Subject: small six-axis arm for machine loading

Hello,

We supply loading equipment to builders of small lathes, presses and test machines, who fit it inside their own products. They keep asking for a table-top six-axis arm that lifts a part from a tray, swings round, offers it to the machine and comes back. We expect to take 300 a year.

It should carry 3 kg, gripper included, and reach 600 mm from the base's axis to the centre of the wrist. A typical cycle swings half round and back every 10 seconds, for two shifts. Each axis should manage at least 150 degrees a second, and the base should swing through 300 degrees or more. We need the tool back in place within 0.05 mm either way.

The arm bolts to a steel table with four M10 screws on a 150 mm square. Its base, without mating plugs, must fit in 220 mm across and 280 mm front to back. Two people lift it in, so 30 kg at most. The tool face is ISO 9409-1-31.5-4-M5. Our cabinet runs 220 V servo axes, 1,200 W in all. The gripper needs air at 6 bar.

There is oil mist and fine swarf about. Loose cables and hoses catch in machine doors, so we don't want any outside. The arm must not drop or swing when power fails. If a fault drives a joint past its travel at full speed, the main structure must survive, and the user's fitters should put it right on site. They will also change the wear parts.

We can pay about 6,000 euros for the arm without its cabinet.

We understand that you mill, turn, grind, weld, cut and bend sheet and assemble in your own works, and that you have regular suppliers for castings, forgings, mouldings, extrusions, gears, rubber, springs, electronics, plating and paint.

Regards,
Purchasing

# The design

**What 600 mm of reach costs at the shoulder**

I split the reach into 30 mm from the waist's axis forward to the shoulder's, 270 mm of upper arm and 300 mm of forearm. The tool face lies another 80 mm out, so the payload hangs 650 mm from axis 2. That is 3 × 9.81 × 0.65 = 19 N·m. The arm beyond the shoulder weighs about 13 kg with its centre near 0.33 m, which adds 42 N·m. Axis 2 must therefore hold about 61 N·m all day. For a hard stop I take the payload at 3 g, 90 N at the tool face: 90 × 0.65 + 42 = 101 N·m.

Repeatability decides the reducer. A planetary gearhead with 3 arcminutes of play lets the tool wander 0.57 mm at 650 mm, over five times the 0.1 mm band allowed. I choose strain wave reducers. Size 25 at 100:1 gives 67 N·m rated and 157 peak, which leaves axis 2 under a tenth to spare on the continuous figure, with an estimated mass. The arm itself must be slowed too, in all about 5.3 kg·m² about axis 2, so at peak torque a stop from full speed takes about 5.3 × 3.14 / (157 − 61) = 0.17 s. A 400 W motor of 1.27 N·m gives 1.27 × 100 × 0.75 = 95 N·m, so the reducer is the limit. Axis 1 gets the same set. With about 5.7 kg·m² to turn, its peak torque reaches full speed in 0.11 s.

Axis 3 needs about 24 N·m. Size 20 gives 40, with a 200 W motor. Axis 4 takes size 17 and 100 W, and axes 5 and 6 take size 14 and 50 W each. The six motors add up to exactly the 1,200 W that the cabinet offers.

**A harness through four fast shafts**

With no cable outside, the leads must pass through the joints. A motor in line with each reducer would be simplest, but its shaft would fill the bore that I need. So on axes 1 to 4 the motor stands beside the reducer and drives a hollow input shaft by a toothed belt. On the three large joints the belt is 1:1 with 30 teeth at 50 mm centres, which leaves the pulleys just clear of each other. At 3,000 rpm that gives 180 degrees a second.

An acetal tube in each hollow shaft, fixed to the output link, keeps the cables off steel that turns at 3,000 rpm. The fullest is in axis 3: eight leads, an air line and an earth wire in a 17 mm bore. Summing squared diameters gives 128 / 289, or 44% full, which leaves room to twist. Clips or ties on both sides of every joint that they pass keep the twist away from the plugs.

The price aim points to open reducers, bought without end covers. In return I make housings for their input bearings and seals, turned from 6061. These also keep the grease off the belts.

**Where the motors sit**

Motor 1 stands upright in the pedestal, beside the axis. Belt room and plate take 31 mm and the motor 114, so under a ring at height 150 it ends 5 mm above the foot's underside and 1.4 mm above the bottom plate. That sets the column's height. At 50 mm off the axis the motor also touches the round wall, so a shallow box stands out in front.

Motor 3 could sit in the shoulder, with a long belt up the arm. In the elbow's tail it hangs 0.22 m out at full stretch, so that would save 1.3 × 9.81 × 0.22 = 2.8 N·m at axis 2, but the belt would share the upper arm with the harness. I put motors 3 and 4 in the elbow and leave the upper arm free for cables.

The upper arm is a single beam on one side. A fork would need a second bearing at each end and bores in line. The reducers' crossed roller bearings already carry tilting loads, so one side is enough. The forearm's weight then twists the beam. I close it into a box with a second 4.5 mm wall. Leaving out that wall's two core holes, the torsion constant, 4A²t/s, is 4 × 2,009² × 4.5 / 218, about 330,000 mm⁴. An open channel of the same walls has about 5,000. The cover lies on a gasket, so I count nothing for it.

Motor 5 lies across the forearm and drives axis 5 by a belt on 90 mm centres under a side cover. The size 14 shaft is solid, so the wrist's other side runs on a hollow steel journal that passes the leads of motor 6. Motor 6 drives its reducer directly.

**Castings for 300 arms**

The shoulder from solid would start as a block of about 197 × 226 × 148 mm, 18 kg of aluminium, most of it to be cut away. Pressure die casting needs steel cores that can be drawn, and they can't leave a closed box. Sand casting in A356 needs only patterns and cores, which suits both 300 a year and the price. Links get mostly 4.5 mm walls, covers 3.5, and most faces 1.5 degrees of draft. Seats, pilots and threads are machined, and the outside is painted.

Turned 6061 serves for the waist ring and pulleys. Motor plates 1 to 5 are laser-cut 6061, finished on the mill; that of motor 6 is turned. Brackets and lids are zinc-plated sheet. The tool flange and the cup behind it are stainless, since they are handled and left unpainted. Motors, reducers, belts, bearings, seals and connectors are bought.

**Running into the end**

At full speed and full stretch the waist carries about 28 J, rotor included: ½ × 5.7 × 3.14². A rigid stop would pass a very high force into the casting. I let a mild steel finger bend instead: 28 J over 7 mm is 4 kN on average, and a drive that still pushes, at 66 mm radius, adds up to 157 / 0.066 = 2.4 kN. It comes out from outside with one screw. Axis 2 has a similar stem under the arm's cover. Axis 3 has only 10 J, so a steel shoe runs into hard polyurethane buffers that spring back. These forces are estimates, still to be tested.

**Building and servicing**

The waist ring goes on the pedestal first. Reducers 1 to 4 are each fitted on the bench with bearings, seals and pulley, then screwed to the output link. The shoulder goes on the ring, then the upper arm, then elbow and forearm as one, then wrist and flange. The harness is drawn through last, before the covers.

Two eccentric bushes on each of motor plates 1 to 4 set the belt tension. The harness parts at connectors in the upper arm, so belts 2 to 4 can be changed. The encoder battery sits behind a lid on the pedestal's side and comes out with the arm bolted down.

**Against the brief**

- Payload 3 kg: to be checked with the new drive of axis 6. Without it, axis 2 holds 61 of 67 N·m at full stretch. A full load whose centre of mass lies 100 mm beyond the face brings it to 64, which leaves 3 / (9.81 × 0.6) = 0.5 kg for a heavier wrist. But if the arm's 42 N·m grows with the two mass figures below, it becomes 42 × 26 / 23 = 47.5, and that load brings axis 2 to about 70, over its 67. The links must be weighed, and lightened or reducer 2 enlarged if so, before release.
- Reach 600 mm: met, 30 + 270 + 300.
- Speed: met by calculation. The slowest is axis 5 at about 178 degrees a second; axis 4 makes 150 with its motor at 3,000 rpm, and 225 at 4,500.
- Base swing: met, 340 degrees.
- Duty: seal speed met at the waist, life over two shifts to be tested. A half turn and back in 10 s averages 600 rpm at the waist's input shaft. The lip seals allow 1,000 on average, so much harder cycles are ruled out.
- Repeatability: to be tested. I expect the stretched arm to ring at about 15 Hz, so it needs time to settle.
- Base: met, 182 mm across and about 240 deep over the sockets.
- Mass: estimated at 23 kg. A link-by-link sum comes nearer 26. Both are under 30; to be weighed.
- Table and tool faces: met.
- Supply: met, 1,200 W at 220 V.
- Oil mist and swarf: to be tested. Covers have gaskets and joints have seals. The bottom plate's gasket is only 0.4 mm thick when squeezed, which keeps the plate's screw heads 0.45 mm off the table; the 0.8 mm of the others would leave 0.05. Eight screws press the plate on it, at most 84 mm apart, where four would leave 119 mm of thin sheet between them. It has least to seal on at the front, 2.5 mm.
- Nothing outside: met for the arm's own cables, missed for air. The 6 bar outlet is on the elbow, and a hose runs outside from there to the gripper. So would any gripper wiring, as the arm carries none. Axis 6 needs a hollow drive, so that air and gripper leads can run inside to the tool flange. The wrist gets heavier, so the load on axis 2 must be summed again.
- Power failure: met by calculation for axes 1 to 5 at rest, as they have brakes. Brake 2 holds 1.3 × 100 = 130 N·m against 61. At their motors' rated torque, brakes 3 to 5 hold 64, 38 and 16 against about 24, 6 and 6; axis 1 carries no weight. Missed for a moving joint: axis 2, going down at full speed, runs on 26 / (130 − 61) = 0.38 rad, or 22 degrees, plus the brake's delay. The cabinet's drives must stop the arm on stored energy; the buyer has to say whether they can. The brakes are in the motors, so they can't hold a joint whose belt has broken. The arm could then fall on someone, so the manual that goes with it calls for a guard, a prop before anyone slackens a belt or reaches under the arm, and new belts every year, or sooner if the life test says so. Axis 6 has none, so an off-centre load can turn the flange: missed there. Its new drive must include one.
- Overrun: axes 1 to 3 to be tested. Axes 4 to 6 have no hard stops and rely on the controller: missed there. They need replaceable stops, sized for each drive's speed and peak torque. That of axis 6 must trail, as the flange turns 360 degrees each way.
- Service on site: possible, with three nuisances. Belt 1 comes out downward, so the arm must be unbolted. Parting the harness means setting the zeros of axes 3 to 6 again. The buffers of axis 3 can be changed only with the elbow taken off.
- Price: not costed, so 6,000 euros isn't shown; bought parts, castings and shop hours must be summed. Sand castings, open reducers and standard motors serve it.

One more limit remains: a folded forearm can reach the shoulder, pedestal or table within the joint ranges, and the controller must prevent that.

The model below still shows the arm without the new drive of axis 6 and the stops of axes 4 to 6. It can't be released until it has both.

design.py (build123d, millimetres) builds the pieces and their assembly, and ends with product, the parts list, where each made piece names the folder of its shop programs. Its other words: bodies: what moves as one, the first standing still; joins: how the copies of a body hold; joints: a tree, each at 0 in the pose drawn; couples: gears, screws, belts and cables; cables: drawn only; order: each copy with the way it comes from, and how far; show: about six seconds of the product at work; stands: false if it is held, hung or bolted down; mounted: what a wall, door or bench holds; yearly: how many are made in a year; spec: the ratings, loads, sizes and flows of such a product; drives: what moves each axis; tools: tool points with their payload. Part 1 of 5:

FILE: design.py
"""A six-axis arm for 3 kg, with cast aluminium links and belt-driven strain wave joints."""

import math
from bisect import bisect
from collections import defaultdict, namedtuple
from functools import cache
from itertools import accumulate

from build123d import *


# ---- Axes. Each link is drawn in its own frame: forward is -x, and axes 2, 3 and 5 run along y.
SHOULDER_AHEAD, SHOULDER_HEIGHT = 30, 338
ARM_LENGTH, FOREARM_LENGTH, TOOL_LENGTH = 270, 300, 80
WAIST_TURN, ARM_LEAN, FOREARM_DROOP, WRIST_BEND = -6, 18, 15, 76
J2, J5 = (-SHOULDER_AHEAD, SHOULDER_HEIGHT), (-FOREARM_LENGTH, 0)
WAIST_RANGE, ROLL_RANGE, BEND_RANGE, FLANGE_RANGE = 170, 170, 115, 360  # each way
ARM_BACK, ARM_FORWARD = 80, 130  # from upright
ELBOW_FOLD, ELBOW_OPEN = 48, 258  # between upper arm and forearm

# ---- Castings, fits and fastenings. Screws of reducers are grade 12.9; all screws, set screws and spacers go in with thread locker.
WALL, COVER_WALL, DRAFT = 4.5, 3.5, 1.5
BLEND = 3
LEAD_IN, FIT, PILOT_DEEP = 0.5, 0.04, 4  # chamfer of seats, play of a pilot in its H7 seat, and its depth
EDGE_BREAK = 0.3  # on cut edges that a hand meets
GASKET, GASKET_GAP = 1, 0.8  # free and squeezed
RIM = 4.5  # a cover's rim, to each side of the line of its screws
COVER_THREAD, COVER_SEAT, COVER_BORE = 7.5, 3, 6.5  # M3 cover screws: thread depth, metal under the head, counterbore
CLEARANCE = {3: 3.4, 4: 4.5, 5: 5.5, 8: 8.4, 10: 11}
PITCH = {3: 0.5, 4: 0.7, 5: 0.8, 6: 1, 8: 1.25, 10: 1.5}
HEADS = {3: (5.5, 2.5), 4: (7, 3), 5: (8.5, 4), 6: (10, 5), 10: (16, 8)}  # ISO 4762: head and key
WASHERS = {3: (3.2, 7, 0.5), 4: (4.3, 9, 0.8), 10: (10.5, 20, 2)}  # ISO 7089
LOCK_WASHERS = {3: (6, 0.4), 4: (8, 0.5)}  # DIN 6797 A
WASHER_SCREWS = [(3, 12), (4, 8), (4, 16)]  # ISO 10644
# End stops of axes 1 to 3, just past their ranges. Each bears the drive's peak torque, and halts the stretched arm and its payload from full speed: 28, 26 and 10 J.
# On axes 1 and 2 a ductile steel piece bends, by 7 and 5 mm at 4 to 7 kN, which spares the castings; it is renewed without parting the joint
Stop = namedtuple("Stop", "pin bumper")
ARM_STOP = Stop(8, 11)
OVERRUN, STOP_GROOVE, STOP_CORNER, STOP_LUG = 1, 12, 2.5, 18
STOP_TIP_Y, BUMPER_LONG = 57.5, 5
# On axis 3 a steel shoe on a dowel runs into one of two hard buffers, which gives 6 mm at up to 4 kN and fills its groove at 6.5.
# That ends the fold at 39.5 degrees; the forearm would meet the shoulder at 36. Shoe and buffer: width, length, height
STOP_PIN, SHOE, BUFFER, BUFFER_CORNER = (6, 35), (11, 12, 8), (10, 25, 8), 1.5
# With an axis at zero, a gauge pin or blade of this size enters a hole or notch on each side of its joint. Axis 4 has its two lugs
MARK = 3
PIN_OVER, PIN_UNDER = 0.01, 0.02  # an m6 dowel, in a hole that is reamed undersize
PILOT_UNDER, PRESS = 0.01, 0.02  # a reducer's ground pilot, under its size, and how tight a housing sits on the reducer

# ---- Bought drives
# Open hat-type strain wave units. They have no end covers, so their input shafts run in ball bearings and lip seals, in housings that are made here.
# step: the rigid ring stands so far out of the bearing's outer ring, which is ring long. hat, rim: the bores of the hat's barrel and of its thick rim.
# out: the input shaft's end, from the wall or the cover. seal: its lip seals' outer diameter and width. preload: of its bearings, in N, above the cam's thrust at peak torque.
# spring: the width and thickness of the wave spring's strip, its waves, and its nested turns.
# wall, window, pad: the wall that carries the rigid ring, its bore, and its faced pad. cap: the flange of the hat's housing. web: the output link's tapped wall.
Bearing = namedtuple("Bearing", "number bore outer wide grams")
BEARING_6808, BEARING_6806, BEARING_6805, BEARING_688 = Bearing(6808, 40, 52, 7, 33), Bearing(6806, 30, 42, 7, 24), Bearing(6805, 25, 37, 7, 22), Bearing(688, 8, 16, 5, 4)
Reducer = namedtuple("Reducer", "size ratio d outer_circle outer_count pilot inner_circle inner_count m step ring hat rim shaft bore out bearing seal preload spring grams wall window pad cap web outer_screw inner_screw")
SIZE_25 = Reducer(25, 100, 110, 102, 12, 85, 77, 16, 4, 12, 22, 60, 88, 38, 29, 21.5, BEARING_6808, (50, 5), 150, (3, 0.6, 4, 1), 1440, 8, 60, 85, 4, 9, 35, 16)
SIZE_20 = Reducer(20, 100, 90, 84, 12, 70, 62, 16, 3, 10, 19, 49, 70, 30, 21, 21.5, BEARING_6806, (40, 5), 110, (2, 0.5, 4, 1), 890, 8, 50, 68, 3, 8, 30, 16)
SIZE_17 = Reducer(17, 80, 80, 74, 12, 60, 54, 16, 3, 9, 17, 42, 60, 25, 19, 20, BEARING_6805, (35, 5), 90, (2, 0.5, 4, 1), 630, 7, 45, 78, 2, 8, 25, 16)
SIZE_14 = Reducer(14, 100, 70, 64, 8, 50, 44, 8, 3, 10, 14, 35, 48, 8, 0, 9, BEARING_688, (14, 4), 45, (2, 0.18, 3, 3), 450, 6, 13, 50, 2, 6, 22, 12)
# A housing's wall; its flange under the rigid ring, the collar round that ring and its play in the link; its spigot in the hat's rim, and its least gap to what flexes.
HOUSING_WALL, HOUSING_FLANGE, HOUSING_COLLAR, COLLAR_PLAY, HOUSING_SPIGOT, HAT_CLEAR = 2, 2, 3, 0.16, 2, 1
# The lip between bearing and seal: its thickness, and how far it stands out. The wave spring's room.
HOUSING_LIP, LIP_HIGH, SPRING_ROOM = 1, 2, 2
CORD, CORD_GROOVE = 1, (1.5, 0.75)  # the housings' O-rings, and the width and depth of their grooves
# The compact cup-type unit of axis 6: body, flange length, fixing circle, neck, output, its circle, length.
CUP_UNIT_D, CUP_UNIT_FLANGE, CUP_UNIT_CIRCLE, CUP_UNIT_NECK, CUP_UNIT_OUT, CUP_UNIT_OUT_CIRCLE, CUP_UNIT_LONG = 58, 13, 50, 42, 36, 23, 24.5
CUP_UNIT_PILOT, CUP_UNIT_RECESS = 40, 2.1  # on its input side
# Servo motors. brake: the length that the brake adds. reach: of the shaft. bearing: its outer diameter.
Motor = namedtuple("Motor", "watts brake square pilot circle screws shaft reach length bearing grams")
MOTOR_400 = Motor(400, 28, 60, 50, 70, 4, 14, 30, 114, 35, 1800)
MOTOR_200 = Motor(200, 28, 60, 50, 70, 4, 14, 30, 97, 35, 1300)
MOTOR_100 = Motor(100, 34, 40, 30, 46, 2, 8, 25, 102, 22, 650)
MOTOR_50B = Motor(50, 34, 40, 30, 46, 2, 8, 25, 88, 22, 560)
MOTOR_50 = Motor(50, 0, 40, 30, 46, 2, 8, 25, 54, 22, 330)
MOTOR_FLANGE, MOTOR_CAP, MOTOR_BEARING, SOCKET, FLAT = 6, 16, 7, (12, 7), 0.5
# HTD belts: pitch, width, back, pitch line over the pulley's rim, groove depth and width, and the radius of a tooth's tip.
Belt = namedtuple("Belt", "pitch width back line deep groove tip")
HTD_5M, HTD_3M = Belt(5, 9, 1.6, 0.57, 2.2, 3.2, 0.45), Belt(3, 6, 1.2, 0.38, 1.3, 1.8, 0.3)
# Belt stages: teeth at the motor and at the reducer, centre distance, and the motor pulley's set screws.
Stage = namedtuple("Stage", "belt small large centres m")
BIG_STAGE, ROLL_STAGE, BEND_STAGE = Stage(HTD_5M, 30, 30, 50, 4), Stage(HTD_3M, 24, 36, 31, 3), Stage(HTD_3M, 24, 24, 90, 3)
POST, PLATE, BELT_AT, TENSION = 25, 6, 17.5, 3  # from the wall: post and belt's middle; plate, slot
# The plates of motors 1 and 4 lie on steel posts, whose hexagon heads reach over the slots on every side: size and length of the head, stud and its relief, and thread in the head.
POST_HEX, POST_HEAD, POST_STUD, POST_RELIEF, POST_THREAD = 13, 8, 7, 1.5, 11
PULLEY_HUB, PULLEY_LIP, HUB_SCREW, SET_SCREW_ANGLES, BELT_ROOM = 7, 1.5, 3, (0, 90), 2  # the last: from the belt's furthest run to the hub
# Belts 1 to 4 are tensioned by two eccentric bushes on the first pair of posts, turned with a torque driver and locked by the plate's screws.
ECCENTRIC, BUSH_HEX, BUSH_HEAD, BUSH_LONG, BUSH_PLAY = 1, 10, 2.5, 5, 0.1
TUBE_WALL, TUBE_COLLAR, TUBE_PLAY, TUBE_END = 1.5, 2.5, 0.1, 27
# Motor plates, with x from the reducer's axis toward the motor: half outline, posts on each side, their thread, where the harness is fixed, and the size of the bushes.
Plate = namedtuple("Plate", "outline posts m anchors bush")
WAIST_PLATE = Plate([(17, 14), (3, 32), (3, 53), (20, 53), (44, 46), (54, 30), (78.5, 30)], [(35, 40), (12, 46)], 4, [(11, 33)], 8)
SHOULDER_PLATE = Plate([(18, 28), (28, 46), (81, 46)], [(37, 39), (72, 39)], 4, [(55, 39)], 8)
ELBOW_PLATE = Plate([(15, 12), (-2, 32), (-2, 47), (14, 47), (37, 44), (46, 30), (80, 30)], [(6, 41), (29, 37)], 4, [], 8)
ROLL_PLATE = Plate([(-21, 38), (22, 38), (51, 20)], [(-14, 32), (14, 32)], 3, [], 7)
BEND_PLATE = Plate([(68, 33), (112, 33)], [(78, 27), (102, 27)], 3, [], 0)  # its belt lies open under the cover, and is tensioned by hand
# P-clips of the harness: bore, and from its middle to the screw. The large one hangs under the waist on a bracket.
# The cables are wrapped with silicone tape at each clip, so that it squeezes them; the tape is left out
Clip = namedtuple("Clip", "bore offset")
CLIP, WAIST_CLIP, WRIST_CLIP = Clip(17, 15), Clip(26, 20), Clip(12, 12)
BRACKET_SHEET, BRACKET_WIDE, BRACKET_CLIP = 2, 13, 12  # its sheet, which is also its bend's radius; its strip; the clip's height on it
# The harness parts in the upper arm, so that belts 2 to 4 come off over its ends. Each of motors 3 to 6 has a power and an encoder connector there.
# Motor 6 has flying leads, whose plugs sit under the forearm's cover. Belt 1 comes off downward, over the wired connector plate.
# A junction's bracket: width, foot and height; its screws; each motor's two windows; the air tube's hole.
Junction = namedtuple("Junction", "size screws slots air")
ARM_JUNCTION = Junction((68, 16, 29), [(-18, 10), (18, 10)], [((-11, 10), (-26, 23)), ((26, 10), (26, 23)), ((-26, 10), (-11, 23)), ((11, 10), (11, 23))], [(0, 24)])
WRIST_JUNCTION = Junction((34, 39, 15.5), [(WRIST_CLIP.offset, 34), (-WRIST_CLIP.offset, 34)], [((-7, 9.5), (7, 9.5))], [])
JUNCTION_SHEET, JUNCTION_Y, WRIST_JUNCTION_X = 1.5, 96, -220
CONNECTOR, CONNECTOR_PLAY, GROMMET = (10, 7, 25), 0.3, (4, 6, 8.5)  # the air tube's grommet: bore, groove, rim

# ---- Pedestal
FOOT, FOOT_HIGH, FOOT_CORNER, FOOT_BOLTS, FOOT_SEAT, FOOT_SCREW = 182, 14, 16, 150, 12.5, 25
FOOT_DOWELS = [(-61, 84), (61, -84)]
COLUMN_R, COLUMN_HIGH, COLUMN_LEDGE = 84, 160, 12
FRONT_BOX, FRONT_BOX_HALF = [(-50, 5), (-50, 135), (-88.5, 131), (-90, 5)], 42
REAR_BOX_X, REAR_BOX_Z, REAR_BOX_HALF = 130, (20, 110), 50
PAD_SIZE, PAD_Y, PAD_Z, PAD_HOLES = (48, 29), 88, 120, 31
FLOOR, FLOOR_CORNER, FLOOR_DEEP, FLOOR_SHEET, FLOOR_CIRCLE = 174, 62, 4, 1.5, 168  # the bottom plate
FLOOR_GASKET = (0.5, 0.4)  # its gasket, free and squeezed
PANEL, PANEL_SHEET, PANEL_SCREWS = (96, 86), 3, (82, 72)  # the connector plate
PLUGS, PANEL_AIR, PANEL_EARTH = [(12, 21), (12, -21)], (-34, 16), (-34, -16)
BAR, BAR_X, BAR_SCREWS, BAR_WAYS, BAR_PITCH, BAR_BORE = (8, 68, 8), -21, 60, 8, 6.5, 4  # the earth bar behind that plate
PLUG_HOLE, PLUG_SCREWS, PLUG_SQUARE = 29, 27, 33.3  # MIL-DTL-26482, shell 18
AIR_M, AIR_PITCH, AIR_THREAD = 8, 0.75, 10  # of the bulkhead unions
HATCH, HATCH_WINDOW, HATCH_SCREWS, HATCH_X, HATCH_PAD, HATCH_SHEET = (44, 80), (33, 65), (35, 72), 96, 2, 1.5  # the battery's lid, on the far side
BOARD, BOARD_THICK, BOARD_POST, BOARD_ROW, BOARD_PLUG = (29, 61), 1.6, 8, 9, 15  # the battery board, and the row of its small parts
BOARD_HOLES, CELL_PEGS = [(BOARD_ROW, 26), (BOARD_ROW, -26)], [(0.5, 23.2), (-11.5, -23.2)]
RING_D, RING_TOP, RING_CIRCLE, RING_SCREWS = 153, 179, 140, 12
RING_SPIGOT, RING_PLAY, RING_BOTTOM, WAIST_SEAL = 124, 0.16, 150, (120, 7)
RING_DOWEL, RING_DOWEL_AT = (6, 16), 75
# The waist's stop stands in a slot of the column's far side, and reaches over the ring into the shoulder's groove. Its outline: radius, height
WAIST_STOP = [(65, 136), (84, 136), (84, 150), (91, 157), (91, 178), (84.5, 184.7), (69.5, 184.7), (69.5, 190.5), (62.5, 190.5), (62.5, 179.5), (77.2, 179.5), (77.2, 159.5), (65, 159.5)]
WAIST_STOP_R, WAIST_STOP_AT, WAIST_STOP_THICK, WAIST_STOP_SLOT, WAIST_STOP_SCREW, WAIST_STOP_WINDOW = 66, 105, 10, 10.4, 143, 16
BASE_EARTH_Y = -38  # the earth screw's boss, opposite the battery's lid

# ---- Shoulder. The oval is the line of its cover screws.
OVAL = [(-79, 397), (-98, 371), (-103, 338), (-94, 298), (-78, 256), (-52, 218), (-5, 210),
        (39, 219), (60, 254), (54, 298), (36, 338), (14, 372), (-17, 398), (-49, 405)]
CROWN = [(-67, 379), (-82, 362), (-86, 338), (-78, 307), (-62, 278), (-41, 257), (-12, 249),
         (14, 257), (26, 280), (23, 307), (11, 334), (-7, 357), (-28, 375), (-48, 383)]
SHOULDER_RIM, SHOULDER_DOME, COVER_FLANGE = -74, 27, 4
SHOULDER_BACK, SHOULDER_NAPE = [(0, 6.5, 1), (20, 5.5, 0.985), (38, 4, 0.955), (50, 2, 0.92), (56, -1, 0.89)], (10, 365)  # y, the oval's offset, and its scale about the nape
NECK, NECK_BLEND = [(74, 185.5), (74, 200), (71, 212), (68.5, 238), (56, 275), (44, 295)], 10  # radius, height
JOINT_FACE, SHOULDER_DRUM_R = 62, 51  # the face of shoulder and elbow toward the upper arm
SHOULDER_BELT, SHOULDER_EARTH_AT = 15, (94, 48)  # the belt's angle from plumb, and the earth screw's post in the motor plate's axes
SHOULDER_STOP_R, SHOULDER_STOP_AT, SHOULDER_MARK_AT = 70, 70, -45  # angles from the rear upward, with the arm upright
INDEX_X, INDEX_Z, INDEX_HALF = 87, 194, 12  # the lug and screw at the back of the neck
WAIST_MARK_R, WAIST_MARK_AT = 79, 6  # the gauge pin goes down through that lug into the pedestal

# ---- Upper arm
ARM_HUB_R, ARM_HEAD_R, ARM_HALF, ARM_BLEND = 63, 54, 45, 150
ARM_HUB_Y, ARM_NEAR, ARM_RIM, ARM_DOME, ARM_EDGE, ARM_INSET, ARM_COVER_SEAT = 63, 67, 114, 16, 8, 6, 5
ARM_RIBS, ARM_RIB_Y, ARM_EARTH_X = (85, 190), 107, -30
# A second wall closes the beam to a box against twisting; its core stands on two windows
ARM_BOX_Y, ARM_WINDOWS, ARM_WINDOW = 95, (106, 165), 24
ARM_STOP_SHANK, ARM_STOP_ROOT_Y, ARM_STOP_BORE = 24, 83, 22.5  # the stop of axis 2, and the bore in which it bends

# ---- Elbow. Rows: x, bottom, top, near side, far side, fullness. Its tapered nose meets the barrel in a crease, and its back is cut off on the slant.
SEAM_X, SEAM_R, SEAM_GAP = -127, 50, 1
ELBOW_CREASE = (-62, -61.5, 60, -66, 58.5, 2.45)
ELBOW_NOSE = [(SEAM_X - 4, -SEAM_R, SEAM_R, -SEAM_R, SEAM_R, 2), (-115, -51.5, 50.5, -54, 51, 2), (-90, -56, 54.5, -62.5, 54.5, 2.25), ELBOW_CREASE]
ELBOW_ROWS = [ELBOW_CREASE, (-15, -63, 60, -66, 59, 2.6), (40, -63, 59, -66, 59, 2.6), (90, -62, 58, -65, 58, 2.6)]
SLANT_X, SLANT = 16, 45
ELBOW_RIM, ELBOW_SCREWS = (-92, 83, -63, 59), (64, 95, 138, 180, 222, 265, 296)  # on the slant: limits, and angles round it
# The cover's sections: height over the slant, near end, far end, bottom, top.
ELBOW_COVER = [(2, -84, 80, -56.5, 52.5), (25, -74, 78, -55.5, 51), (50, -63, 74, -54.5, 49), (72, -53, 67, -53, 46), (92, -41, 53, -46, 38), (106, -27, 36, -33, 25), (114, -11, 17, -18, 9)]
ELBOW_DRUM_R, ELBOW_STOP_R, ELBOW_BELT, ELBOW_MARK_AT = 58.5, 50.5, 1.5, 165
# The stop's dowel stands so many degrees behind the arm's middle, which brings both buffers to the front; there the drum is drawn out to back them. The arm's land over them
ELBOW_STOP_TURN, ELBOW_DRUM_AHEAD, ELBOW_LAND = 25, 9, (-102, -40)
ELBOW_CLIP_AT, ELBOW_CLIP_RISE, ELBOW_EARTH_AT = 40, 17, (-15, 39)  # the harness rises at this angle to its clip, so that a key passes motor 4
ELBOW_MOTOR_TURN = -90  # motor 3 on its square flange, with its sockets toward the cover's tail
AIR_AT, AIR_SEAT = (11, 10), 57.5
LUG, LUG_TOP, LUG_HALF = 8, 57, 6  # the zero marks at the roll seam

# ---- Forearm. Rows: x, half width, half height, fullness. Its sides are cut flat for the covers.
FOREARM_HALF = 46
FOREARM_ROWS = [(SEAM_X + 4, 49, SEAM_R, 2), (-143, 49, 48.5, 2.05), (-165, 55, 47, 3.4), (-195, 61, FOREARM_HALF, 6), (-245, 62, FOREARM_HALF, 7), (J5[0] - FOREARM_HALF, 62, FOREARM_HALF, 7)]
FOREARM_SIDE, FOREARM_DOME, FORK_HALF, CROTCH = 50, 20.5, 35, (50, 13)
CHEEK_SEAT, CHEEK_BORE, BEND_MOTOR_Y = 41, 53, 40
FOREARM_EARTH_AT, FOREARM_EARTH_Y, BEND_MARK = (-245, -25), -47, (25, 41)  # the last: the gauge pin, ahead of axis 5 and above it
NOSE_LUG = [(-331, 20), (-329.5, 47), (-312, 47.5), (-296, 42), (-296, 20)]
SIDE_COVER_HALF, SIDE_COVER_END, SIDE_COVER_CORNER, SIDE_COVER_SEAT = 44, -165, 32, 7
SIDE_COVER_SLOPE = [(0, 0), (5.5, 1.5), (11, 4.5), (16.5, 10.5), (FOREARM_DOME, 17.5)]  # height, inset
SIDE_SCREWS = [(x, side * z) for x, z in ((-285, 39), (-245, 39), (-177, 30)) for side in (1, -1)]

# ---- Wrist, drawn with the tool downward. Rows: z, half width, half depth, fullness.
WRIST_SIDE, WRIST_R, WRIST_NOSE = 33, 43, -64
WRIST_ROWS = [(WRIST_NOSE - 4, 34, 33.5, 2), (-46, WRIST_SIDE, 37, 2.2), (-24, WRIST_SIDE, 42, 3.6), (-6, WRIST_SIDE, WRIST_R, 5), (WRIST_R, WRIST_SIDE, WRIST_R, 5)]
WRIST_BOSS, WRIST_HALF = 58, 33.5  # the faced bosses on axis 5
WRIST_SEAT, WRIST_BEARING, WRIST_EARTH_AT = -37, BEARING_6808, (9, 31)
WRIST_SQUARE, WRIST_CORNER, WRIST_SQUARE_DEEP, WRIST_CORED = 43, 6, 13, 39  # the milled opening for motor 6, and its cored size
END_CAP, END_CAP_BOSS = 4.5, (19, 4)  # the cap that shuts the bore behind the inner bearing of reducer 5
STUB_BORE, STUB_FLANGE, STUB_FLOAT = 32, 4, 0.5
LINER_FLANGE, LINER_MOUTH, LINER_TIGHT = (38, 2), 3, 0.08  # the stub's liner
O_RING, CUP_O_RING, O_RING_ROOM = (33, 1.5), (13, 1.5), 1.15  # on the two sides of reducer 6, and their squeezed height
CUP_D, CUP_FACE, CUP_WEB = 68, -74, 3
COLLAR_D, COLLAR_CIRCLE, COLLAR_DOWEL = 60, 52, (3, 8)
TOOL_RIM, TOOL_RECESS, TOOL_CIRCLE, TOOL_PIN = 40, 20, 31.5, 5  # ISO 9409-1-31.5-4-M5, whose rim stands 6 proud


# ======== Helpers for sculpted bodies

def section(x, y0, y1, z0, z1, n, mid, slope):
    """The outline across X at x: y0 to y1 wide at height mid, z0 to z1 high. n: 2 an ellipse, 6 nearly square. Both halves lean in from mid by slope, the draft."""
    y, half, edges = (y0 + y1) / 2, (y1 - y0) / 2, []
    for high in (z1 - mid, z0 - mid):
        lean = min(slope * abs(high), 0.6 * half)
        turns = [k * math.pi / 400 for k in range(401)]
        rise = [abs(math.sin(t)) ** (2 / n) if 0 < k < 400 else 0 for k, t in enumerate(turns)]
        fine = [Vector(x, y + (half - lean * r) * math.copysign(abs(math.cos(t)) ** (2 / n), math.cos(t)), mid + high * r) for t, r in zip(turns, rise)]
        run = [0, *accumulate((b - a).length for a, b in zip(fine, fine[1:]))]
        spots = [(bisect(run, s := run[-1] * k / 12) - 1, s) for k in range(1, 12)]
        points = [fine[0], *(fine[i] + (fine[i + 1] - fine[i]) * ((s - run[i]) / (run[i + 1] - run[i])) for i, s in spots), fine[-1]]
        ways = [Vector(0, -lean, way * high).normalized() * (run[-1] / 12) for way in (1, -1)]
        edges.append(Edge.make_spline(points, ways, parameters=list(range(13)), scale=False))
    return Wire(edges)


def barrel_end(row, depth):
    """Rows that close a body over depth as a barrel about Y."""
    x, y0, y1, z0, z1, n, mid = row
    return [(x + depth * (1 - math.sqrt(1 - f * f)), y0, y1, mid + (z0 - mid) * f, mid + (z1 - mid) * f, n, mid)
            for f in (0.12, 0.2, 0.3, 0.4, 0.5, 0.6, 0.7, 0.8, 0.87, 0.93, 0.97, 0.99, 1)]


def even(rows, count):
    """Rows at even steps, on curves that pass through the given ones and never overshoot them."""
    steps = [math.hypot(b[0] - a[0], max(abs(v - u) for u, v in zip(a[1:5], b[1:5]))) for a, b in zip(rows, rows[1:])]
    rates = [[(v - u) / h for u, v in zip(a, b)] for a, b, h in zip(rows, rows[1:], steps)]
    slopes = [rates[0], *([2 * p * q / (p + q) if p * q > 0 else 0 for p, q in zip(a, b)] for a, b in zip(rates, rates[1:])), rates[-1]]
    out = []
    for i in range(count):
        s, k = i * sum(steps) / (count - 1), 0
        while k < len(steps) - 1 and s > steps[k]:
            s, k = s - steps[k], k + 1
        t, h = s / steps[k], steps[k]
        out.append([(1 + 2 * t) * (1 - t) ** 2 * a + t * (1 - t) ** 2 * h * p + t * t * (3 - 2 * t) * b + t * t * (t - 1) * h * q
                    for a, b, p, q in zip(rows[k], rows[k + 1], slopes[k], slopes[k + 1])])
    return out


def body(rows, at=Plane.XY, wall=0, barrel=0, count=14):
    """A smooth solid along X through rows, drafted from its parting plane. wall: the room inside it. barrel: the radius that closes its last end."""
    rows = [(r[0], r[1] + wall, r[2] - wall, r[3] + wall, r[4] - wall, *r[5:]) for r in rows]
    if barrel:
        rows = rows[:-1] + barrel_end(rows[-1], math.copysign(barrel, rows[0][0] - rows[-1][0]))[::-1]
    return Solid.make_loft([at * section(*r, math.tan(math.radians(DRAFT))) for r in even(rows, count)])


def across(y):
    """The plane at y, facing -y, in which sketches are drawn as (x, z)."""
    return Plane.XZ.offset(-y)


def closed(points, plane):
    """A smooth closed line through points of a plane, in two halves."""
    points, half = [plane.from_local_coords(p) for p in points], len(points) // 2
    whole = Edge.make_spline(points, periodic=True, parameters=list(range(len(points) + 1)))
    way = lambda k: Vector(whole.geom_adaptor().DN(k, 1))
    return Wire([Edge.make_spline((points + points[:1])[a:b + 1], [way(a), way(b)], parameters=list(range(b - a + 1)), scale=False) for a, b in ((0, half), (half, len(points)))])


def grown(points, by):
    """The points of a counter-clockwise outline, moved outward."""
    ways = [Vector(b[1] - a[1], a[0] - b[0]).normalized() for a, b in zip(points[-1:] + points, points[1:] + points[:1])]
    return [(x + by * w.X, y + by * w.Y) for (x, y), w in zip(points, ways)]


def oblong(u0, u1, v0, v1, n, angles=None):
    """Points round a full ellipse that fills these limits."""
    ways = [(math.cos(math.radians(a)), math.sin(math.radians(a))) for a in angles or range(0, 360, 20)]
    ways = [(c / (r := (abs(c) ** n + abs(s) ** n) ** (1 / n)), s / r) for c, s in ways]
    return [((u0 + u1) / 2 + (u1 - u0) / 2 * c, (v0 + v1) / 2 + (v1 - v0) / 2 * s) for c, s in ways]


def ring_of(d, count, start=0, centre=(0, 0)):
    """Points of a bolt circle."""
    return [(centre[0] + d / 2 * math.cos(a), centre[1] + d / 2 * math.sin(a)) for a in (math.radians(start + 360 * k / count) for k in range(count))]


def rounded_box(w, h, r):
    with BuildSketch() as box:
        RectangleRounded(w, h, r)
    return box.sketch.face().outer_wire()


def drafted_block(outline, half, edge):
    """A block from y = -half to half with this side view, drafted both ways from y = 0 and rounded."""
    with BuildPart() as block:
        with BuildSketch(Plane.XZ):
            Polygon(*outline, align=None)
        extrude(amount=half, both=True, taper=DRAFT)
        fillet([e for e in block.edges() if abs(e.center().Y) > 1], edge)
    return block.part


def rod(plane, at, d, start, end, end_d=None):
    """A cylinder or cone square to a plane, between two heights above it."""
    base = Plane(plane.from_local_coords((*at, start)), x_dir=plane.x_dir, z_dir=plane.z_dir * math.copysign(1, end - start))
    return Solid.make_cone(d / 2, end_d / 2, abs(end - start), base) if end_d else Solid.make_cylinder(d / 2, abs(end - start), base)


def turned(profile, plane=Plane.XY):
    """A solid of revolution about a plane's normal, from (radius, height) corners."""
    face = Face(Wire.make_polygon([plane.from_local_coords((r, 0, z)) for r, z in profile]))
    return Solid.revolve(face, 360, Axis(plane.origin, plane.z_dir))


# ======== Holes and seats, which each piece lists for its drawing and its programs

# plane: the face that they start from, its normal out of the metal. kind: drill, ream, flat (a counterbore), sink, tap or tap through. above: metal over the plane. fine: a fine pitch.
Holes = namedtuple("Holes", "name plane points d depth kind above fine", defaults=("drill", 0, 0))
# steps: (diameter, depth, whether it is an H7 seat), from the mouth down.
Seat = namedtuple("Seat", "name plane steps")
# A zero mark: a notch between two points of a face.
Mark = namedtuple("Mark", "plane ends depth")


def flipped(plane, height=0):
    """The plane at that height over another, facing the other way."""
    return Plane(plane.from_local_coords((0, 0, height)), x_dir=plane.x_dir, z_dir=-plane.z_dir)


def mirrored(points):
    return [(x, side * y) for x, y in points for side in (1, -1)]


def corners(w, h):
    return mirrored([(w / 2, h / 2), (-w / 2, h / 2)])


def tap_drill(m, fine=0):
    return m - fine if fine else {8: 6.8}.get(m, round(m - PITCH[m], 1))


def drill(*patterns):
    """Cuts these holes out of the part being built. Threads are plain, at the major diameter."""
    for holes in patterns:
        r, foot = holes.d / 2, -holes.depth
        profile = [(0, holes.above), (r, holes.above), (r, foot), (0, foot)]
        if holes.kind == "tap":
            core, end = tap_drill(holes.d) / 2, foot - 2 * PITCH[holes.d]
            profile[3:] = [(core, foot), (core, end), (0, end - 0.36 * core)]
        elif holes.kind == "sink":  # for an ISO 10642 head
            bore = CLEARANCE[holes.d] / 2
            profile[1:3] = [(1.12 * holes.d, 0), (bore, bore - 1.12 * holes.d), (bore, foot)]
        elif holes.kind == "ream":
            profile[3:] = [(r - 0.1, foot), (r - 0.1, foot - 1), (0, foot - 1 - 0.36 * r)]
        add([turned(profile, holes.plane.shift_origin(holes.plane.from_local_coords(p))) for p in holes.points], mode=Mode.SUBTRACT)


def bore(*seats):
    """Cuts these stepped seats, each with its lead-in, out of the part being built."""
    for seat in seats:
        mouth = seat.steps[0][0] / 2
        profile, top = [(0, 1), (mouth + LEAD_IN, 1), (mouth + LEAD_IN, 0)], LEAD_IN
        for d, depth, _ in seat.steps:
            profile, top = profile + [(d / 2, -top), (d / 2, -depth)], depth
        add(turned(profile + [(0, -top)], seat.plane), mode=Mode.SUBTRACT)


def polar(radius, angle, centre=(0, 0)):
    return ring_of(2 * radius, 1, angle, centre)[0]


def radial(angle, radius, z):
    """The plane that faces outward at a point of a round piece."""
    way = Vector(1, 0, 0).rotate(Axis.Z, angle)
    return Plane(way * radius + Vector(0, 0, z), x_dir=(0, 0, 1), z_dir=way)


def cut_slot(plane, ends, width, depth):
    """Cuts a slot with round ends, between two points of a plane, out of the part being built."""
    with BuildSketch(plane) as slot:
        SlotCenterPoint((Vector(ends[0]) + Vector(ends[1])) / 2, ends[1], width)
    extrude(slot.sketch, amount=-depth, mode=Mode.SUBTRACT)


def rim_mark(plane, angle, start, end, depth=MARK, centre=(0, 0)):
    """A zero mark that runs outward between two radii."""
    return Mark(plane, [polar(r, angle, centre) for r in (start, end)], depth)


def notch(*marks):
    for mark in marks:
        cut_slot(mark.plane, mark.ends, MARK, mark.depth)


def housing_d(unit):
    """The collar by which the housing on a reducer's pulley side is piloted in the wall."""
    return unit.pilot + 2 * HOUSING_WALL


def lip_d(unit):
    return unit.bearing.outer - 2 * LIP_HIGH


def collar_d(unit):
    """A cable tube's collar, which covers the lip seal."""
    return unit.seal[0] + 6


def tube_d(unit):
    return unit.bore - 1


def inner_holes(unit):
    """The threads of a rigid ring. Sizes 14 and 17 leave out four places of their circle."""
    if unit.size > 17:
        return ring_of(unit.inner_circle, unit.inner_count)
    return [p for k, p in enumerate(ring_of(unit.inner_circle, unit.inner_count + 4)) if k % (unit.inner_count // 4 + 1)]


def wall_cuts(unit, drive):
    """What a wall needs for a reducer's rigid ring in its bearing housing. drive lies on the wall's inner face and looks toward the reducer."""
    face = drive.offset(unit.wall + PILOT_DEEP)
    return (Seat(f"seat of reducer {unit.size}", face, [(housing_d(unit), PILOT_DEEP, True), (unit.window, PILOT_DEEP + unit.wall + 3, False)]),
            Holes("rigid ring screws", drive.offset(unit.wall), inner_holes(unit), CLEARANCE[unit.m], unit.wall + 0.5))


def output_cuts(unit, seat, mouth):
    """What a link needs for a reducer's outer ring, its bearing housing and its cable tube. seat is the floor of a pocket of depth mouth."""
    return (Seat(f"pocket of reducer {unit.size}", seat.offset(mouth), [(unit.d, mouth, True), (collar_d(unit) + 1, mouth + TUBE_COLLAR + TUBE_PLAY, False), (tube_d(unit), mouth + unit.web + 1, True)]),
            Holes("outer ring screws", seat, ring_of(unit.outer_circle, unit.outer_count, 15), unit.m, unit.web + 0.5, "tap through"))


def arc_angle(length, radius):
    return math.degrees(length / radius)


def sector(radius, start, end, width):
    """A piece of a ring, between two angles."""
    outer, inner = (Edge.make_circle(radius + side * width / 2, start_angle=start, end_angle=end) for side in (1, -1))
    return Face(Wire([outer, Edge.make_line(outer @ 1, inner @ 1), inner, Edge.make_line(inner @ 0, outer @ 0)]))


def stop_track(radius, start, end):
    """The outline of the groove in which a stop runs, between its two end faces."""
    track = sector(radius, start, end, STOP_GROOVE)
    return track.fillet_2d(STOP_CORNER, track.vertices())


# ======== The skin: each link's and cover's outer body. stock is left on faces that are machined.

ASKEW = Plane.XY.rotated((0, 0, 52))
ELBOW_AT = Plane((0, 0, 0), x_dir=(1, 0, 0), z_dir=(0, -1, 0))
WRIST_AT = Plane((0, 0, 0), x_dir=(0, 0, 1), z_dir=(1, 0, 0))
SLANT_PLANE = Plane(Pos(SLANT_X, 0, 0) * Rot(0, 0, SLANT) * Rot(90, 0, 0))


def far_side(y, at=(0, 0), turn=0):
    """The plane at y that faces +y, about the point (x, z). Its x is turned from +x toward -z."""
    return Plane((at[0], y, at[1]), x_dir=(math.cos(math.radians(turn)), 0, -math.sin(math.radians(turn))), z_dir=(0, 1, 0))


# Each drive's plane lies on the inner face of its wall, looks toward the reducer, and has its x toward the motor.
WALL_Y = JOINT_FACE - PILOT_DEEP - SIZE_25.wall
WAIST_DRIVE = Plane((0, 0, RING_BOTTOM), x_dir=(-1, 0, 0), z_dir=(0, 0, 1))
SHOULDER_DRIVE = far_side(WALL_Y, J2, 90 - SHOULDER_BELT)
ELBOW_DRIVE = far_side(WALL_Y, turn=ELBOW_BELT)
ROLL_DRIVE = Plane((SEAM_X + SEAM_GAP / 2 + PILOT_DEEP + SIZE_17.wall, 0, 0), x_dir=(0, -1, 0), z_dir=(-1, 0, 0))
BEND_DRIVE = far_side(CHEEK_SEAT - SIZE_14.step - SIZE_14.wall, J5)


HATCH_PLANE = far_side(REAR_BOX_HALF + HATCH_PAD, (HATCH_X, sum(REAR_BOX_Z) / 2))


def span(unit):
    """From the wall's inner face to the output link's seat."""
    return unit.wall + HOUSING_FLANGE + unit.step + unit.ring + unit.cap


WAIST_SEAT = flipped(WAIST_DRIVE, span(SIZE_25))
ARM_SEAT = flipped(far_side(WALL_Y), span(SIZE_25))
HEAD_SEAT = flipped(far_side(WALL_Y, (0, ARM_LENGTH)), span(SIZE_20))
ROLL_SEAT = flipped(ROLL_DRIVE, span(SIZE_17))


@cache
def pedestal_skin(stock=0):
    low, high = REAR_BOX_Z
    with BuildPart() as foot:  # drafted from the parting
        with BuildSketch(Plane.XZ):
            Rectangle(FOOT + 3, 2 * FOOT_HIGH + 3)
        extrude(amount=FOOT / 2, both=True, taper=1)
        fillet([e for e in foot.edges() if abs(e.center().Y) > FOOT / 2 - 1 and abs(e.center().Z) < 1], FOOT_CORNER)
    with BuildPart() as skin:
        add(rod(ASKEW, (0, 0), 2 * COLUMN_R, 2, COLUMN_HIGH))
        fillet(skin.edges().sort_by(Axis.Z)[-1], 5)
        add(drafted_block([(40, low), (REAR_BOX_X + 12, low), (REAR_BOX_X + 12, high), (40, high)], REAR_BOX_HALF, 4))
        fillet(skin.edges(Select.NEW), BLEND)
        add(drafted_block(FRONT_BOX, FRONT_BOX_HALF, 6))
        fillet(skin.edges(Select.NEW), BLEND)
        add([foot.part, rod(ASKEW, (0, 0), 2 * COLUMN_R + 8, FOOT_HIGH - 1, FOOT_HIGH + 5, 2 * COLUMN_R - 2)])
        for side in (1, -1):  # a pad for the transport bracket
            add(Solid.make_loft([Plane.XZ.offset(side * (PAD_Y - deep)) * Pos(0, PAD_Z) * rounded_box(*(v + deep / 2 for v in PAD_SIZE), 5 + deep / 4) for deep in (0, 11)], ruled=True))
            fillet(skin.edges(Select.NEW), BLEND)
        split(bisect_by=Plane.XY.offset(-stock))
        split(bisect_by=Plane.YZ.offset(REAR_BOX_X + stock), keep=Keep.BOTTOM)
        add(rod(ASKEW, (0, 0), 2 * COLUMN_R - 5, COLUMN_HIGH - 2, COLUMN_HIGH + stock, 2 * COLUMN_R - 6 - stock / 2))  # the land under the waist ring
        add(Solid.make_loft([HATCH_PLANE.offset(z) * rounded_box(*(v - z / 10 for v in HATCH), 4) for z in (-4, stock * 0.6)], ruled=True))
    return skin.part


def shoulder_hull(inset, rim_y):
    """The shoulder's oval body, drafted from y = 0 to the cover's rim and rounded off behind."""
    widest, last = SHOULDER_BACK[0][1], SHOULDER_BACK[-1][0]
    front = Solid.make_loft([closed(grown(OVAL, widest + (RIM - widest) * y / SHOULDER_RIM - inset), across(y)) for y in (rim_y, 0)], ruled=True)
    shrunk = lambda points, f: [tuple(n + (v - n) * f for v, n in zip(p, SHOULDER_NAPE)) for p in points]
    back = Solid.make_loft([closed(shrunk(grown(OVAL, out - inset), f), across(y * (last - inset) / last)) for y, out, f in SHOULDER_BACK])
    return front.fuse(back)


STOP_PAST = OVERRUN + arc_angle((ARM_STOP.bumper + STOP_LUG) / 2, SHOULDER_STOP_R)
SHOULDER_LUGS = [polar(SHOULDER_STOP_R, SHOULDER_STOP_AT + turn, J2) for turn in (ARM_FORWARD + STOP_PAST, -ARM_BACK - STOP_PAST)]


@cache
def shoulder_skin(stock=0):
    with BuildPart() as skin:
        add(shoulder_hull(0, SHOULDER_RIM - 2 * NECK_BLEND))
        fillet(skin.faces().sort_by(Axis.Y)[-1].edges(), BLEND)
        with BuildSketch(Plane.YZ):
            with BuildLine():
                Polyline(NECK[-1], (0, NECK[-1][1]), (0, NECK[0][1] - stock), (NECK[0][0], NECK[0][1] - stock), NECK[1])
                Spline(*NECK[1:])
            make_face()
        revolve(axis=Axis.Z)
        fillet(skin.edges(Select.NEW), NECK_BLEND)
        split(bisect_by=across(SHOULDER_RIM - stock), keep=Keep.BOTTOM)
        add(rod(Plane.XZ, J2, 2 * SHOULDER_DRUM_R, -JOINT_FACE - stock, 9 - JOINT_FACE, 2 * SHOULDER_DRUM_R + 1))
        fillet(skin.edges(Select.NEW), BLEND - 1)
        add([rod(Plane.XZ, p, STOP_LUG, -JOINT_FACE - stock, -4, STOP_LUG + 2.2) for p in SHOULDER_LUGS])  # stop lugs
        add(rod(Plane.XZ, polar(ARM_HUB_R - 2, SHOULDER_MARK_AT, J2), 12, -JOINT_FACE - stock, 12 - JOINT_FACE, 13))  # the zero mark's boss
        add(drafted_block([(60, INDEX_Z - 20), (INDEX_X, INDEX_Z - 20), (INDEX_X, INDEX_Z + 7), (60, INDEX_Z + 13)], INDEX_HALF, 2).split(Plane.XY.offset(NECK[0][1] - stock)))
    return skin.part


def shoulder_dome(inset, below):
    """The dome of the shoulder cover, on z = 0."""
    foot, top = grown(OVAL, -2.8 - inset), grown(CROWN, -inset / 3)
    steps = [(0, below), (0.12, 0.35 * SHOULDER_DOME), (0.36, 0.66 * SHOULDER_DOME), (0.68, 0.89 * SHOULDER_DOME), (1, SHOULDER_DOME)]
    return Solid.make_loft([closed([(a + (c - a) * f, b + (d - b) * f) for (a, b), (c, d) in zip(foot, top)], Plane.XY.offset(z - inset * math.sqrt(f))) for f, z in steps])


def cover_flange(outline, stock):
    """A cover's flat rim, drafted."""
    return Solid.make_loft([closed(grown(outline, -z / 20), Plane.XY.offset(z)) for z in (-stock, COVER_FLANGE)], ruled=True)


@cache
def shoulder_cover_skin(stock=0):
    with BuildPart() as skin:
        add(cover_flange(grown(OVAL, RIM), stock))
        add(shoulder_dome(0, 2))
        fillet(skin.edges(Select.NEW), BLEND)
    return skin.part


def arm_outline(inset, plane):
    """The upper arm's side view: two hubs and a beam, joined by hollow arcs."""
    half, blend, right = ARM_HALF - inset, ARM_BLEND + inset, []
    for r, z, way in ((ARM_HUB_R - inset, 0, 1), (ARM_HEAD_R - inset, ARM_LENGTH, -1)):
        centre = Vector(half + blend, z + way * math.sqrt((r + blend) ** 2 - (half + blend) ** 2))
        touch, foot = Vector(0, z) + (centre - Vector(0, z)).normalized() * r, Vector(half, centre.Y)
        right.append([Vector(0, z - way * r), touch, centre + ((touch + foot) / 2 - centre).normalized() * blend, foot])
    at = lambda p, side=1: plane.from_local_coords((side * p.X, p.Y))
    edges = [Edge.make_three_point_arc(at(end[1], -1), at(end[0]), at(end[1])) for end in right]
    for side in (1, -1):
        edges += [Edge.make_three_point_arc(*(at(p, side) for p in end[1:])) for end in right] + [Edge.make_line(at(right[0][3], side), at(right[1][3], side))]
    return Wire(edges)


def arm_shell(inset, start, depth, edge, stock=0):
    """The arm's outline drawn from a plane over a depth, drafted, with its last edge rounded."""
    with BuildPart() as shell:
        extrude(Face(arm_outline(inset - stock * math.tan(math.radians(DRAFT)), start.offset(-stock))), amount=depth + stock, dir=start.z_dir, taper=DRAFT)
        fillet(shell.faces().sort_by(Axis(start.origin, start.z_dir))[-1].edges(), edge)
    return shell.part


ARM_STOP_PLACE, ELBOW_STOP_PLACE = polar(SHOULDER_STOP_R, SHOULDER_STOP_AT), polar(ELBOW_STOP_R, ELBOW_STOP_TURN - 90, (0, ARM_LENGTH))


@cache
def arm_skin(stock=0):
    with BuildPart() as skin:
        add(arm_shell(0, across(ARM_RIM), ARM_RIM - ARM_NEAR, 7, stock))
        for z, r in ((0, ARM_HUB_R), (ARM_LENGTH, ARM_HEAD_R)):
            add(rod(Plane.XZ, (0, z), 2 * r - 5, stock - ARM_HUB_Y, -ARM_NEAR - 8, 2 * r - 4))
        with BuildSketch(across(ARM_HUB_Y - stock)) as land:  # keeps the elbow's buffers down while they are struck
            with Locations((0, ARM_LENGTH)):
                add(stop_track(ELBOW_STOP_R, *ELBOW_LAND))
        extrude(land.sketch, amount=ARM_NEAR - ARM_HUB_Y + stock + 8, dir=(0, 1, 0), taper=-DRAFT)
    return skin.part


@cache
def arm_cover_skin(stock=0):
    return arm_shell(0, Plane.XY, ARM_DOME, ARM_EDGE, stock)


def elbow_barrel(wall=0):
    nose, barrel = (body([(x, z0, z1, -far, -near, n, 0) for x, z0, z1, near, far, n in rows], ELBOW_AT, wall, count=8) for rows in (ELBOW_NOSE, ELBOW_ROWS))
    return nose.fuse(barrel, glue=True)


def elbow_rim(inset=0, angles=None):
    """Points round the elbow's opening, on the slant."""
    return oblong(*(v + inset * s for v, s in zip(ELBOW_RIM, (1, -1, 1, -1))), n=2.6, angles=angles)


@cache
def elbow_skin(stock=0):
    with BuildPart() as skin:
        add(elbow_barrel())
        with BuildSketch(across(JOINT_FACE + stock)):  # the drum
            SlotCenterPoint((-ELBOW_DRUM_AHEAD / 2, 0), (0, 0), 2 * ELBOW_DRUM_R)
        extrude(amount=JOINT_FACE + stock - 5, taper=-1.1)
        add(drafted_block([(SEAM_X - 7, 40), (SEAM_X + LUG + 5, 40), (SEAM_X + LUG, LUG_TOP), (SEAM_X - 7, LUG_TOP)], LUG_HALF, 2))
        split(bisect_by=SLANT_PLANE.offset(stock), keep=Keep.BOTTOM)
        split(bisect_by=Plane.YZ.offset(SEAM_X + SEAM_GAP / 2 - stock))
    return skin.part


def elbow_dome(inset, below):
    """The dome of the elbow cover, on z = 0."""
    top = ELBOW_COVER[-1][0]
    rows = [(z - inset * (z / top) ** 4 if k else below, *(v + inset * (1 - (z / top) ** 4 / 2) * s for v, s in zip(limits, (1, -1, 1, -1)))) for k, (z, *limits) in enumerate(ELBOW_COVER)]
    tip = Vertex((rows[-1][1] + rows[-1][2]) / 2, (rows[-1][3] + rows[-1][4]) / 2, rows[-1][0] + 1.8)
    return Solid.make_loft([*(closed(oblong(*limits, n=2.6 - 0.6 * (z / top) ** 2), Plane.XY.offset(z)) for z, *limits in even(rows, 12)), tip])


@cache
def elbow_cover_skin(stock=0):
    with BuildPart() as skin:
        add(cover_flange(elbow_rim(), stock))
        add(elbow_dome(0, ELBOW_COVER[0][0]))
        fillet(skin.edges(Select.NEW), BLEND - 1)
    return skin.part


@cache
def forearm_skin(stock=0):
    near, rise = CROTCH
    with BuildPart() as skin:
        add(body([(x, -w, w, -h, h, n, 0) for x, w, h, n in FOREARM_ROWS], barrel=FOREARM_HALF, count=24))
        add(drafted_block([(SEAM_X + 7, 40), (SEAM_X - LUG - 3, 40), (SEAM_X - LUG, LUG_TOP), (SEAM_X + 7, LUG_TOP)], LUG_HALF, 2))
        with BuildSketch(Plane.XZ):  # the lugs that take the gauge pin of axis 5
            Polygon(*NOSE_LUG[::-1], align=None)
            fillet(vertices().sort_by(Axis.Y)[2:], 4)
        extrude(amount=FOREARM_SIDE + 4, both=True)
        with BuildSketch(Plane.YZ.offset(J5[0] - 60)):  # flat sides; their stock is drafted
            side, lean = FOREARM_SIDE + stock, 0.5 * stock
            Polygon((side, 0), (side - lean, 70), (lean - side, 70), (-side, 0), (lean - side, -70), (side - lean, -70), align=None)
        extrude(amount=60 - J5[0] + SEAM_X - SEAM_GAP / 2 + stock, mode=Mode.INTERSECT)
        gap = lambda z, more: Plane.XY.offset(z) * Wire.make_polygon([(J5[0] - 70, -FORK_HALF - more / 16), (J5[0] + near + more, -FORK_HALF - more / 16), (J5[0] + near + more, FORK_HALF + more / 16), (J5[0] - 70, FORK_HALF + more / 16)])
        add([Solid.make_loft([gap(0, 0), gap(way * 50, rise)], ruled=True) for way in (1, -1)], mode=Mode.SUBTRACT)
    return skin.part


def side_outline(inset, plane):
    """A forearm cover's outline: round about axis 5, with rounded corners behind."""
    half, end, r = SIDE_COVER_HALF - inset, SIDE_COVER_END - inset, SIDE_COVER_CORNER - inset
    at, bulge = lambda x, y: plane.from_local_coords((x, y)), r * (1 - math.sqrt(0.5))
    return Wire([Edge.make_three_point_arc(at(J5[0], half), at(J5[0] - half, 0), at(J5[0], -half)), Edge.make_line(at(J5[0], -half), at(end - r, -half)),
                 Edge.make_three_point_arc(at(end - r, -half), at(end - bulge, bulge - half), at(end, r - half)), Edge.make_line(at(end, r - half), at(end, half - r)),
                 Edge.make_three_point_arc(at(end, half - r), at(end - bulge, half - bulge), at(end - r, half)), Edge.make_line(at(end - r, half), at(J5[0], half))])


@cache
def forearm_cover_skin(stock=0):
    with BuildPart() as skin:
        add(Solid.make_loft([side_outline(inset, Plane.XY.offset(z)) for z, inset in [(-4, -0.3), *SIDE_COVER_SLOPE]]))
        split(bisect_by=Plane.XY.offset(-stock))
    return skin.part

@cache
def wrist_skin(stock=0):
    with BuildPart() as skin:
        add(body([(z, -side, side, -half, half, n, 0) for z, side, half, n in WRIST_ROWS], WRIST_AT, barrel=WRIST_R, count=20))
        add(rod(Plane.XZ, (0, 0), WRIST_BOSS, -WRIST_HALF - stock, WRIST_HALF + stock))
        split(bisect_by=Plane.XY.offset(WRIST_NOSE - stock))
    return skin.part



PANEL_PLANE = Plane((REAR_BOX_X, 0, sum(REAR_BOX_Z) / 2), x_dir=(0, 1, 0), z_dir=(1, 0, 0))
PANEL_WINDOW = (PANEL[0] - 20, PANEL[1] - 20)
UNDERSIDE = flipped(Plane.XY)
COLUMN_SEAT = Seat("seat of the waist ring", Plane.XY.offset(COLUMN_HIGH), [(RING_SPIGOT, COLUMN_LEDGE + 1, True)])
RING_HOLES = Holes("waist ring screws", Plane.XY.offset(COLUMN_HIGH), ring_of(RING_CIRCLE, RING_SCREWS), 5, COLUMN_LEDGE + 0.5, "tap through")
FOOT_HOLES = Holes("foot bolts", UNDERSIDE, corners(FOOT_BOLTS, FOOT_BOLTS), CLEARANCE[10], FOOT_HIGH + 1)
FOOT_SPOTS = Holes("bolt seats", Plane.XY.offset(FOOT_SEAT), FOOT_HOLES.points, 22, 0, "flat", 4)
DOWEL_HOLES = Holes("foot dowels", UNDERSIDE, FOOT_DOWELS, 6, 8, "ream")
FLOOR_HOLES = Holes("bottom plate screws", flipped(Plane.XY, FLOOR_DEEP), ring_of(FLOOR_CIRCLE, 4, 30) + ring_of(FLOOR_CIRCLE, 4, 60), 3, 7.5, "tap")
PANEL_HOLES = Holes("connector plate screws", PANEL_PLANE, corners(*PANEL_SCREWS), 4, 10, "tap")
PAD_TAPS = [Holes("transport bracket", across(-PAD_Y) if side > 0 else far_side(PAD_Y), [(x, side * PAD_Z) for x in (-PAD_HOLES / 2, PAD_HOLES / 2)], 8, 12, "tap") for side in (1, -1)]
FRONT_HOLES = Holes("type plate rivets", Plane((FRONT_BOX[2][0], 0, 0), x_dir=(0, -1, 0), z_dir=(-1, 0, 0)), [(-9, 120), (9, 120)], 3, 2, above=1)
HATCH_HOLES = Holes("battery lid screws", HATCH_PLANE, corners(*HATCH_SCREWS), 3, COVER_THREAD, "tap")
COLUMN_HOLE = Holes("hole above the front box", Plane((-COLUMN_R, 0, 0), x_dir=(0, -1, 0), z_dir=(-1, 0, 0)), [(0, COLUMN_HIGH - 8)], 4, 4, above=0.5)
ZERO_HOLE = Holes("zero mark of axis 1", COLUMN_SEAT.plane, [polar(WAIST_MARK_R, WAIST_MARK_AT)], MARK, 6, "ream")
RING_DOWEL_HOLE = Holes("waist ring dowel", COLUMN_SEAT.plane, [polar(RING_CIRCLE / 2, RING_DOWEL_AT)], RING_DOWEL[0] - PIN_UNDER, RING_DOWEL[1] / 2, "ream")
STOP_FLOOR, STOP_BOSS = radial(WAIST_STOP_AT, WAIST_STOP[0][0], 0), 8
STOP_SLOT = (radial(WAIST_STOP_AT, COLUMN_R + 8, 0), [(WAIST_STOP[0][1], 0), (COLUMN_HIGH + 6, 0)], WAIST_STOP_SLOT, COLUMN_R + 8 - WAIST_STOP[0][0])
STOP_TAP = Holes("waist stop screw", STOP_FLOOR, [(WAIST_STOP_SCREW, 0)], 5, STOP_BOSS + 0.5, "tap through")


def earth_hole(plane, at):
    return Holes("earth screw", plane, [at], 4, 7.5, "tap")


BASE_EARTH_HOLE = earth_hole(HATCH_PLANE.offset(BASE_EARTH_Y - HATCH_PLANE.origin.Y), (0, 0))


@cache
def pedestal_room(stock=0):
    inner, top, (low, high) = COLUMN_R - WALL, COLUMN_HIGH - COLUMN_LEDGE, REAR_BOX_Z
    (_, _), (x1, z1), (x2, z2), _ = FRONT_BOX
    with BuildPart() as room:
        add(turned([(0, -8), (inner, -8), (inner, top - 3), (inner - 3, top), (RING_SPIGOT / 2 - 2, top), (RING_SPIGOT / 2 - 2, COLUMN_HIGH + 8), (0, COLUMN_HIGH + 8)], ASKEW))
        add(drafted_block([(x1, -14), (x1, z1 - WALL), (x2 + WALL, z2 - WALL), (x2 + WALL, -14)], FRONT_BOX_HALF - WALL, 3))
        add(drafted_block([(40, low + WALL), (REAR_BOX_X - 14, low + WALL), (REAR_BOX_X - 14, high - WALL), (40, high - WALL)], REAR_BOX_HALF - WALL, 3))
        with BuildSketch(PANEL_PLANE.offset(8)):
            RectangleRounded(PANEL_WINDOW[0] + 10, PANEL_WINDOW[1] + 10, 22)
        extrude(amount=-30)
        add([rod(h.plane, p, 15, 0, -20) for h in PAD_TAPS for p in h.points], mode=Mode.SUBTRACT)
        add([rod(HATCH_PLANE, p, 9, -3, -11) for p in HATCH_HOLES.points], mode=Mode.SUBTRACT)
        add(rod(BASE_EARTH_HOLE.plane, (0, 0), 11, stock, -10, 12), mode=Mode.SUBTRACT)
        with BuildSketch(STOP_FLOOR.offset(-STOP_BOSS)):  # the boss of the waist's stop
            with Locations((top - 6, 0)):
                RectangleRounded(29, WAIST_STOP_SLOT + 14, 5)
        extrude(amount=STOP_BOSS + COLUMN_R - WAIST_STOP[0][0], mode=Mode.SUBTRACT)
        add(rod(ASKEW, (0, 0), RING_SPIGOT - 4, top, COLUMN_HIGH))
        with BuildSketch(HATCH_PLANE.offset(4)):
            RectangleRounded(*HATCH_WINDOW, 4)
        extrude(amount=-18)
    return room.part


@cache
def make_pedestal():
    with BuildPart() as pedestal:
        add(pedestal_skin())
        add(pedestal_room(), mode=Mode.SUBTRACT)
        with BuildSketch():
            RectangleRounded(FLOOR, FLOOR, FLOOR_CORNER)
        extrude(amount=FLOOR_DEEP, mode=Mode.SUBTRACT)
        bore(COLUMN_SEAT)
        cut_slot(*STOP_SLOT)
        drill(RING_HOLES, RING_DOWEL_HOLE, FOOT_HOLES, FOOT_SPOTS, DOWEL_HOLES, FLOOR_HOLES, PANEL_HOLES, HATCH_HOLES, *PAD_TAPS, FRONT_HOLES, COLUMN_HOLE, ZERO_HOLE, STOP_TAP, BASE_EARTH_HOLE)
    return pedestal.part


def post_holes(drive, plate):
    """Threads in the tops of the posts that carry a motor plate."""
    return Holes("motor plate screws", flipped(drive, -POST), mirrored(plate.posts), plate.m, 11, "tap")


def cast_post(holes, stock):
    """The post under a screw, from the wall of shoulder or elbow."""
    return rod(holes.plane, holes.points[0], 11.5, stock, holes.plane.origin.Y - WALL_Y - 4, 13)


def wall_bosses(unit, drive, plate, stock):
    """The faced pad under a reducer's screws, and the cast posts of its motor plate."""
    return [rod(drive, (0, 0), unit.pad, 4, -stock)] + [rod(drive, p, 13, 8, -POST - stock, 11.5) for p in (mirrored(plate.posts) if plate else [])]


WAIST_POCKET, WAIST_TAPS = output_cuts(SIZE_25, WAIST_SEAT, WAIST_SEAT.origin.Z - NECK[0][1])
SHOULDER_SEAT, SHOULDER_HOLES = wall_cuts(SIZE_25, SHOULDER_DRIVE)
SHOULDER_POSTS = post_holes(SHOULDER_DRIVE, SHOULDER_PLATE)
SHOULDER_RIM_HOLES = Holes("cover screws", across(SHOULDER_RIM), OVAL, 3, COVER_THREAD, "tap")
INDEX_HOLE = Holes("index screw", Plane.YZ.offset(INDEX_X), [(0, INDEX_Z)], 6, 10, "tap", 0.5)
NECK_FACE = flipped(Plane.XY, NECK[0][1])
INDEX_PIN_HOLE = Holes("zero mark of axis 1", NECK_FACE, [polar(WAIST_MARK_R, -WAIST_MARK_AT)], MARK, INDEX_Z + 10 - NECK[0][1], "ream")
SHOULDER_MARK = rim_mark(far_side(JOINT_FACE, J2), -SHOULDER_MARK_AT, ARM_HUB_R - 4.5, ARM_HUB_R + 6)
SHOULDER_EARTH_HOLE = earth_hole(SHOULDER_POSTS.plane, SHOULDER_EARTH_AT)
# Stop grooves: their plane, radius, the angles of their end faces, and depth. The waist's stop comes out through a window in its groove's wall.
WAIST_FREE = WAIST_RANGE + OVERRUN + arc_angle(WAIST_STOP_THICK / 2, min(r for r, _ in WAIST_STOP))
WAIST_GROOVE = (NECK_FACE, WAIST_STOP_R, -WAIST_STOP_AT - WAIST_FREE, -WAIST_STOP_AT + WAIST_FREE, BUMPER_LONG + 1)
STOP_WINDOW = (NECK_FACE, [polar(WAIST_STOP_R + out, -WAIST_STOP_AT) for out in (5, 16)], WAIST_STOP_WINDOW, BUMPER_LONG + 1)
ELBOW_PAST, BUFFER_ARC = OVERRUN + arc_angle(SHOE[1] / 2, ELBOW_STOP_R), arc_angle(BUFFER[1], ELBOW_STOP_R)
BUFFERS_AT = (180 - ELBOW_STOP_TURN - ELBOW_OPEN - ELBOW_PAST - BUFFER_ARC, 180 - ELBOW_STOP_TURN - ELBOW_FOLD + ELBOW_PAST)
ELBOW_GROOVE = (far_side(JOINT_FACE), ELBOW_STOP_R, BUFFERS_AT[0], BUFFERS_AT[1] + BUFFER_ARC, BUFFER[2])


def cut_groove(plane, radius, start, end, depth):
    add(Solid.extrude(plane * stop_track(radius, start, end), -plane.z_dir * depth), mode=Mode.SUBTRACT)
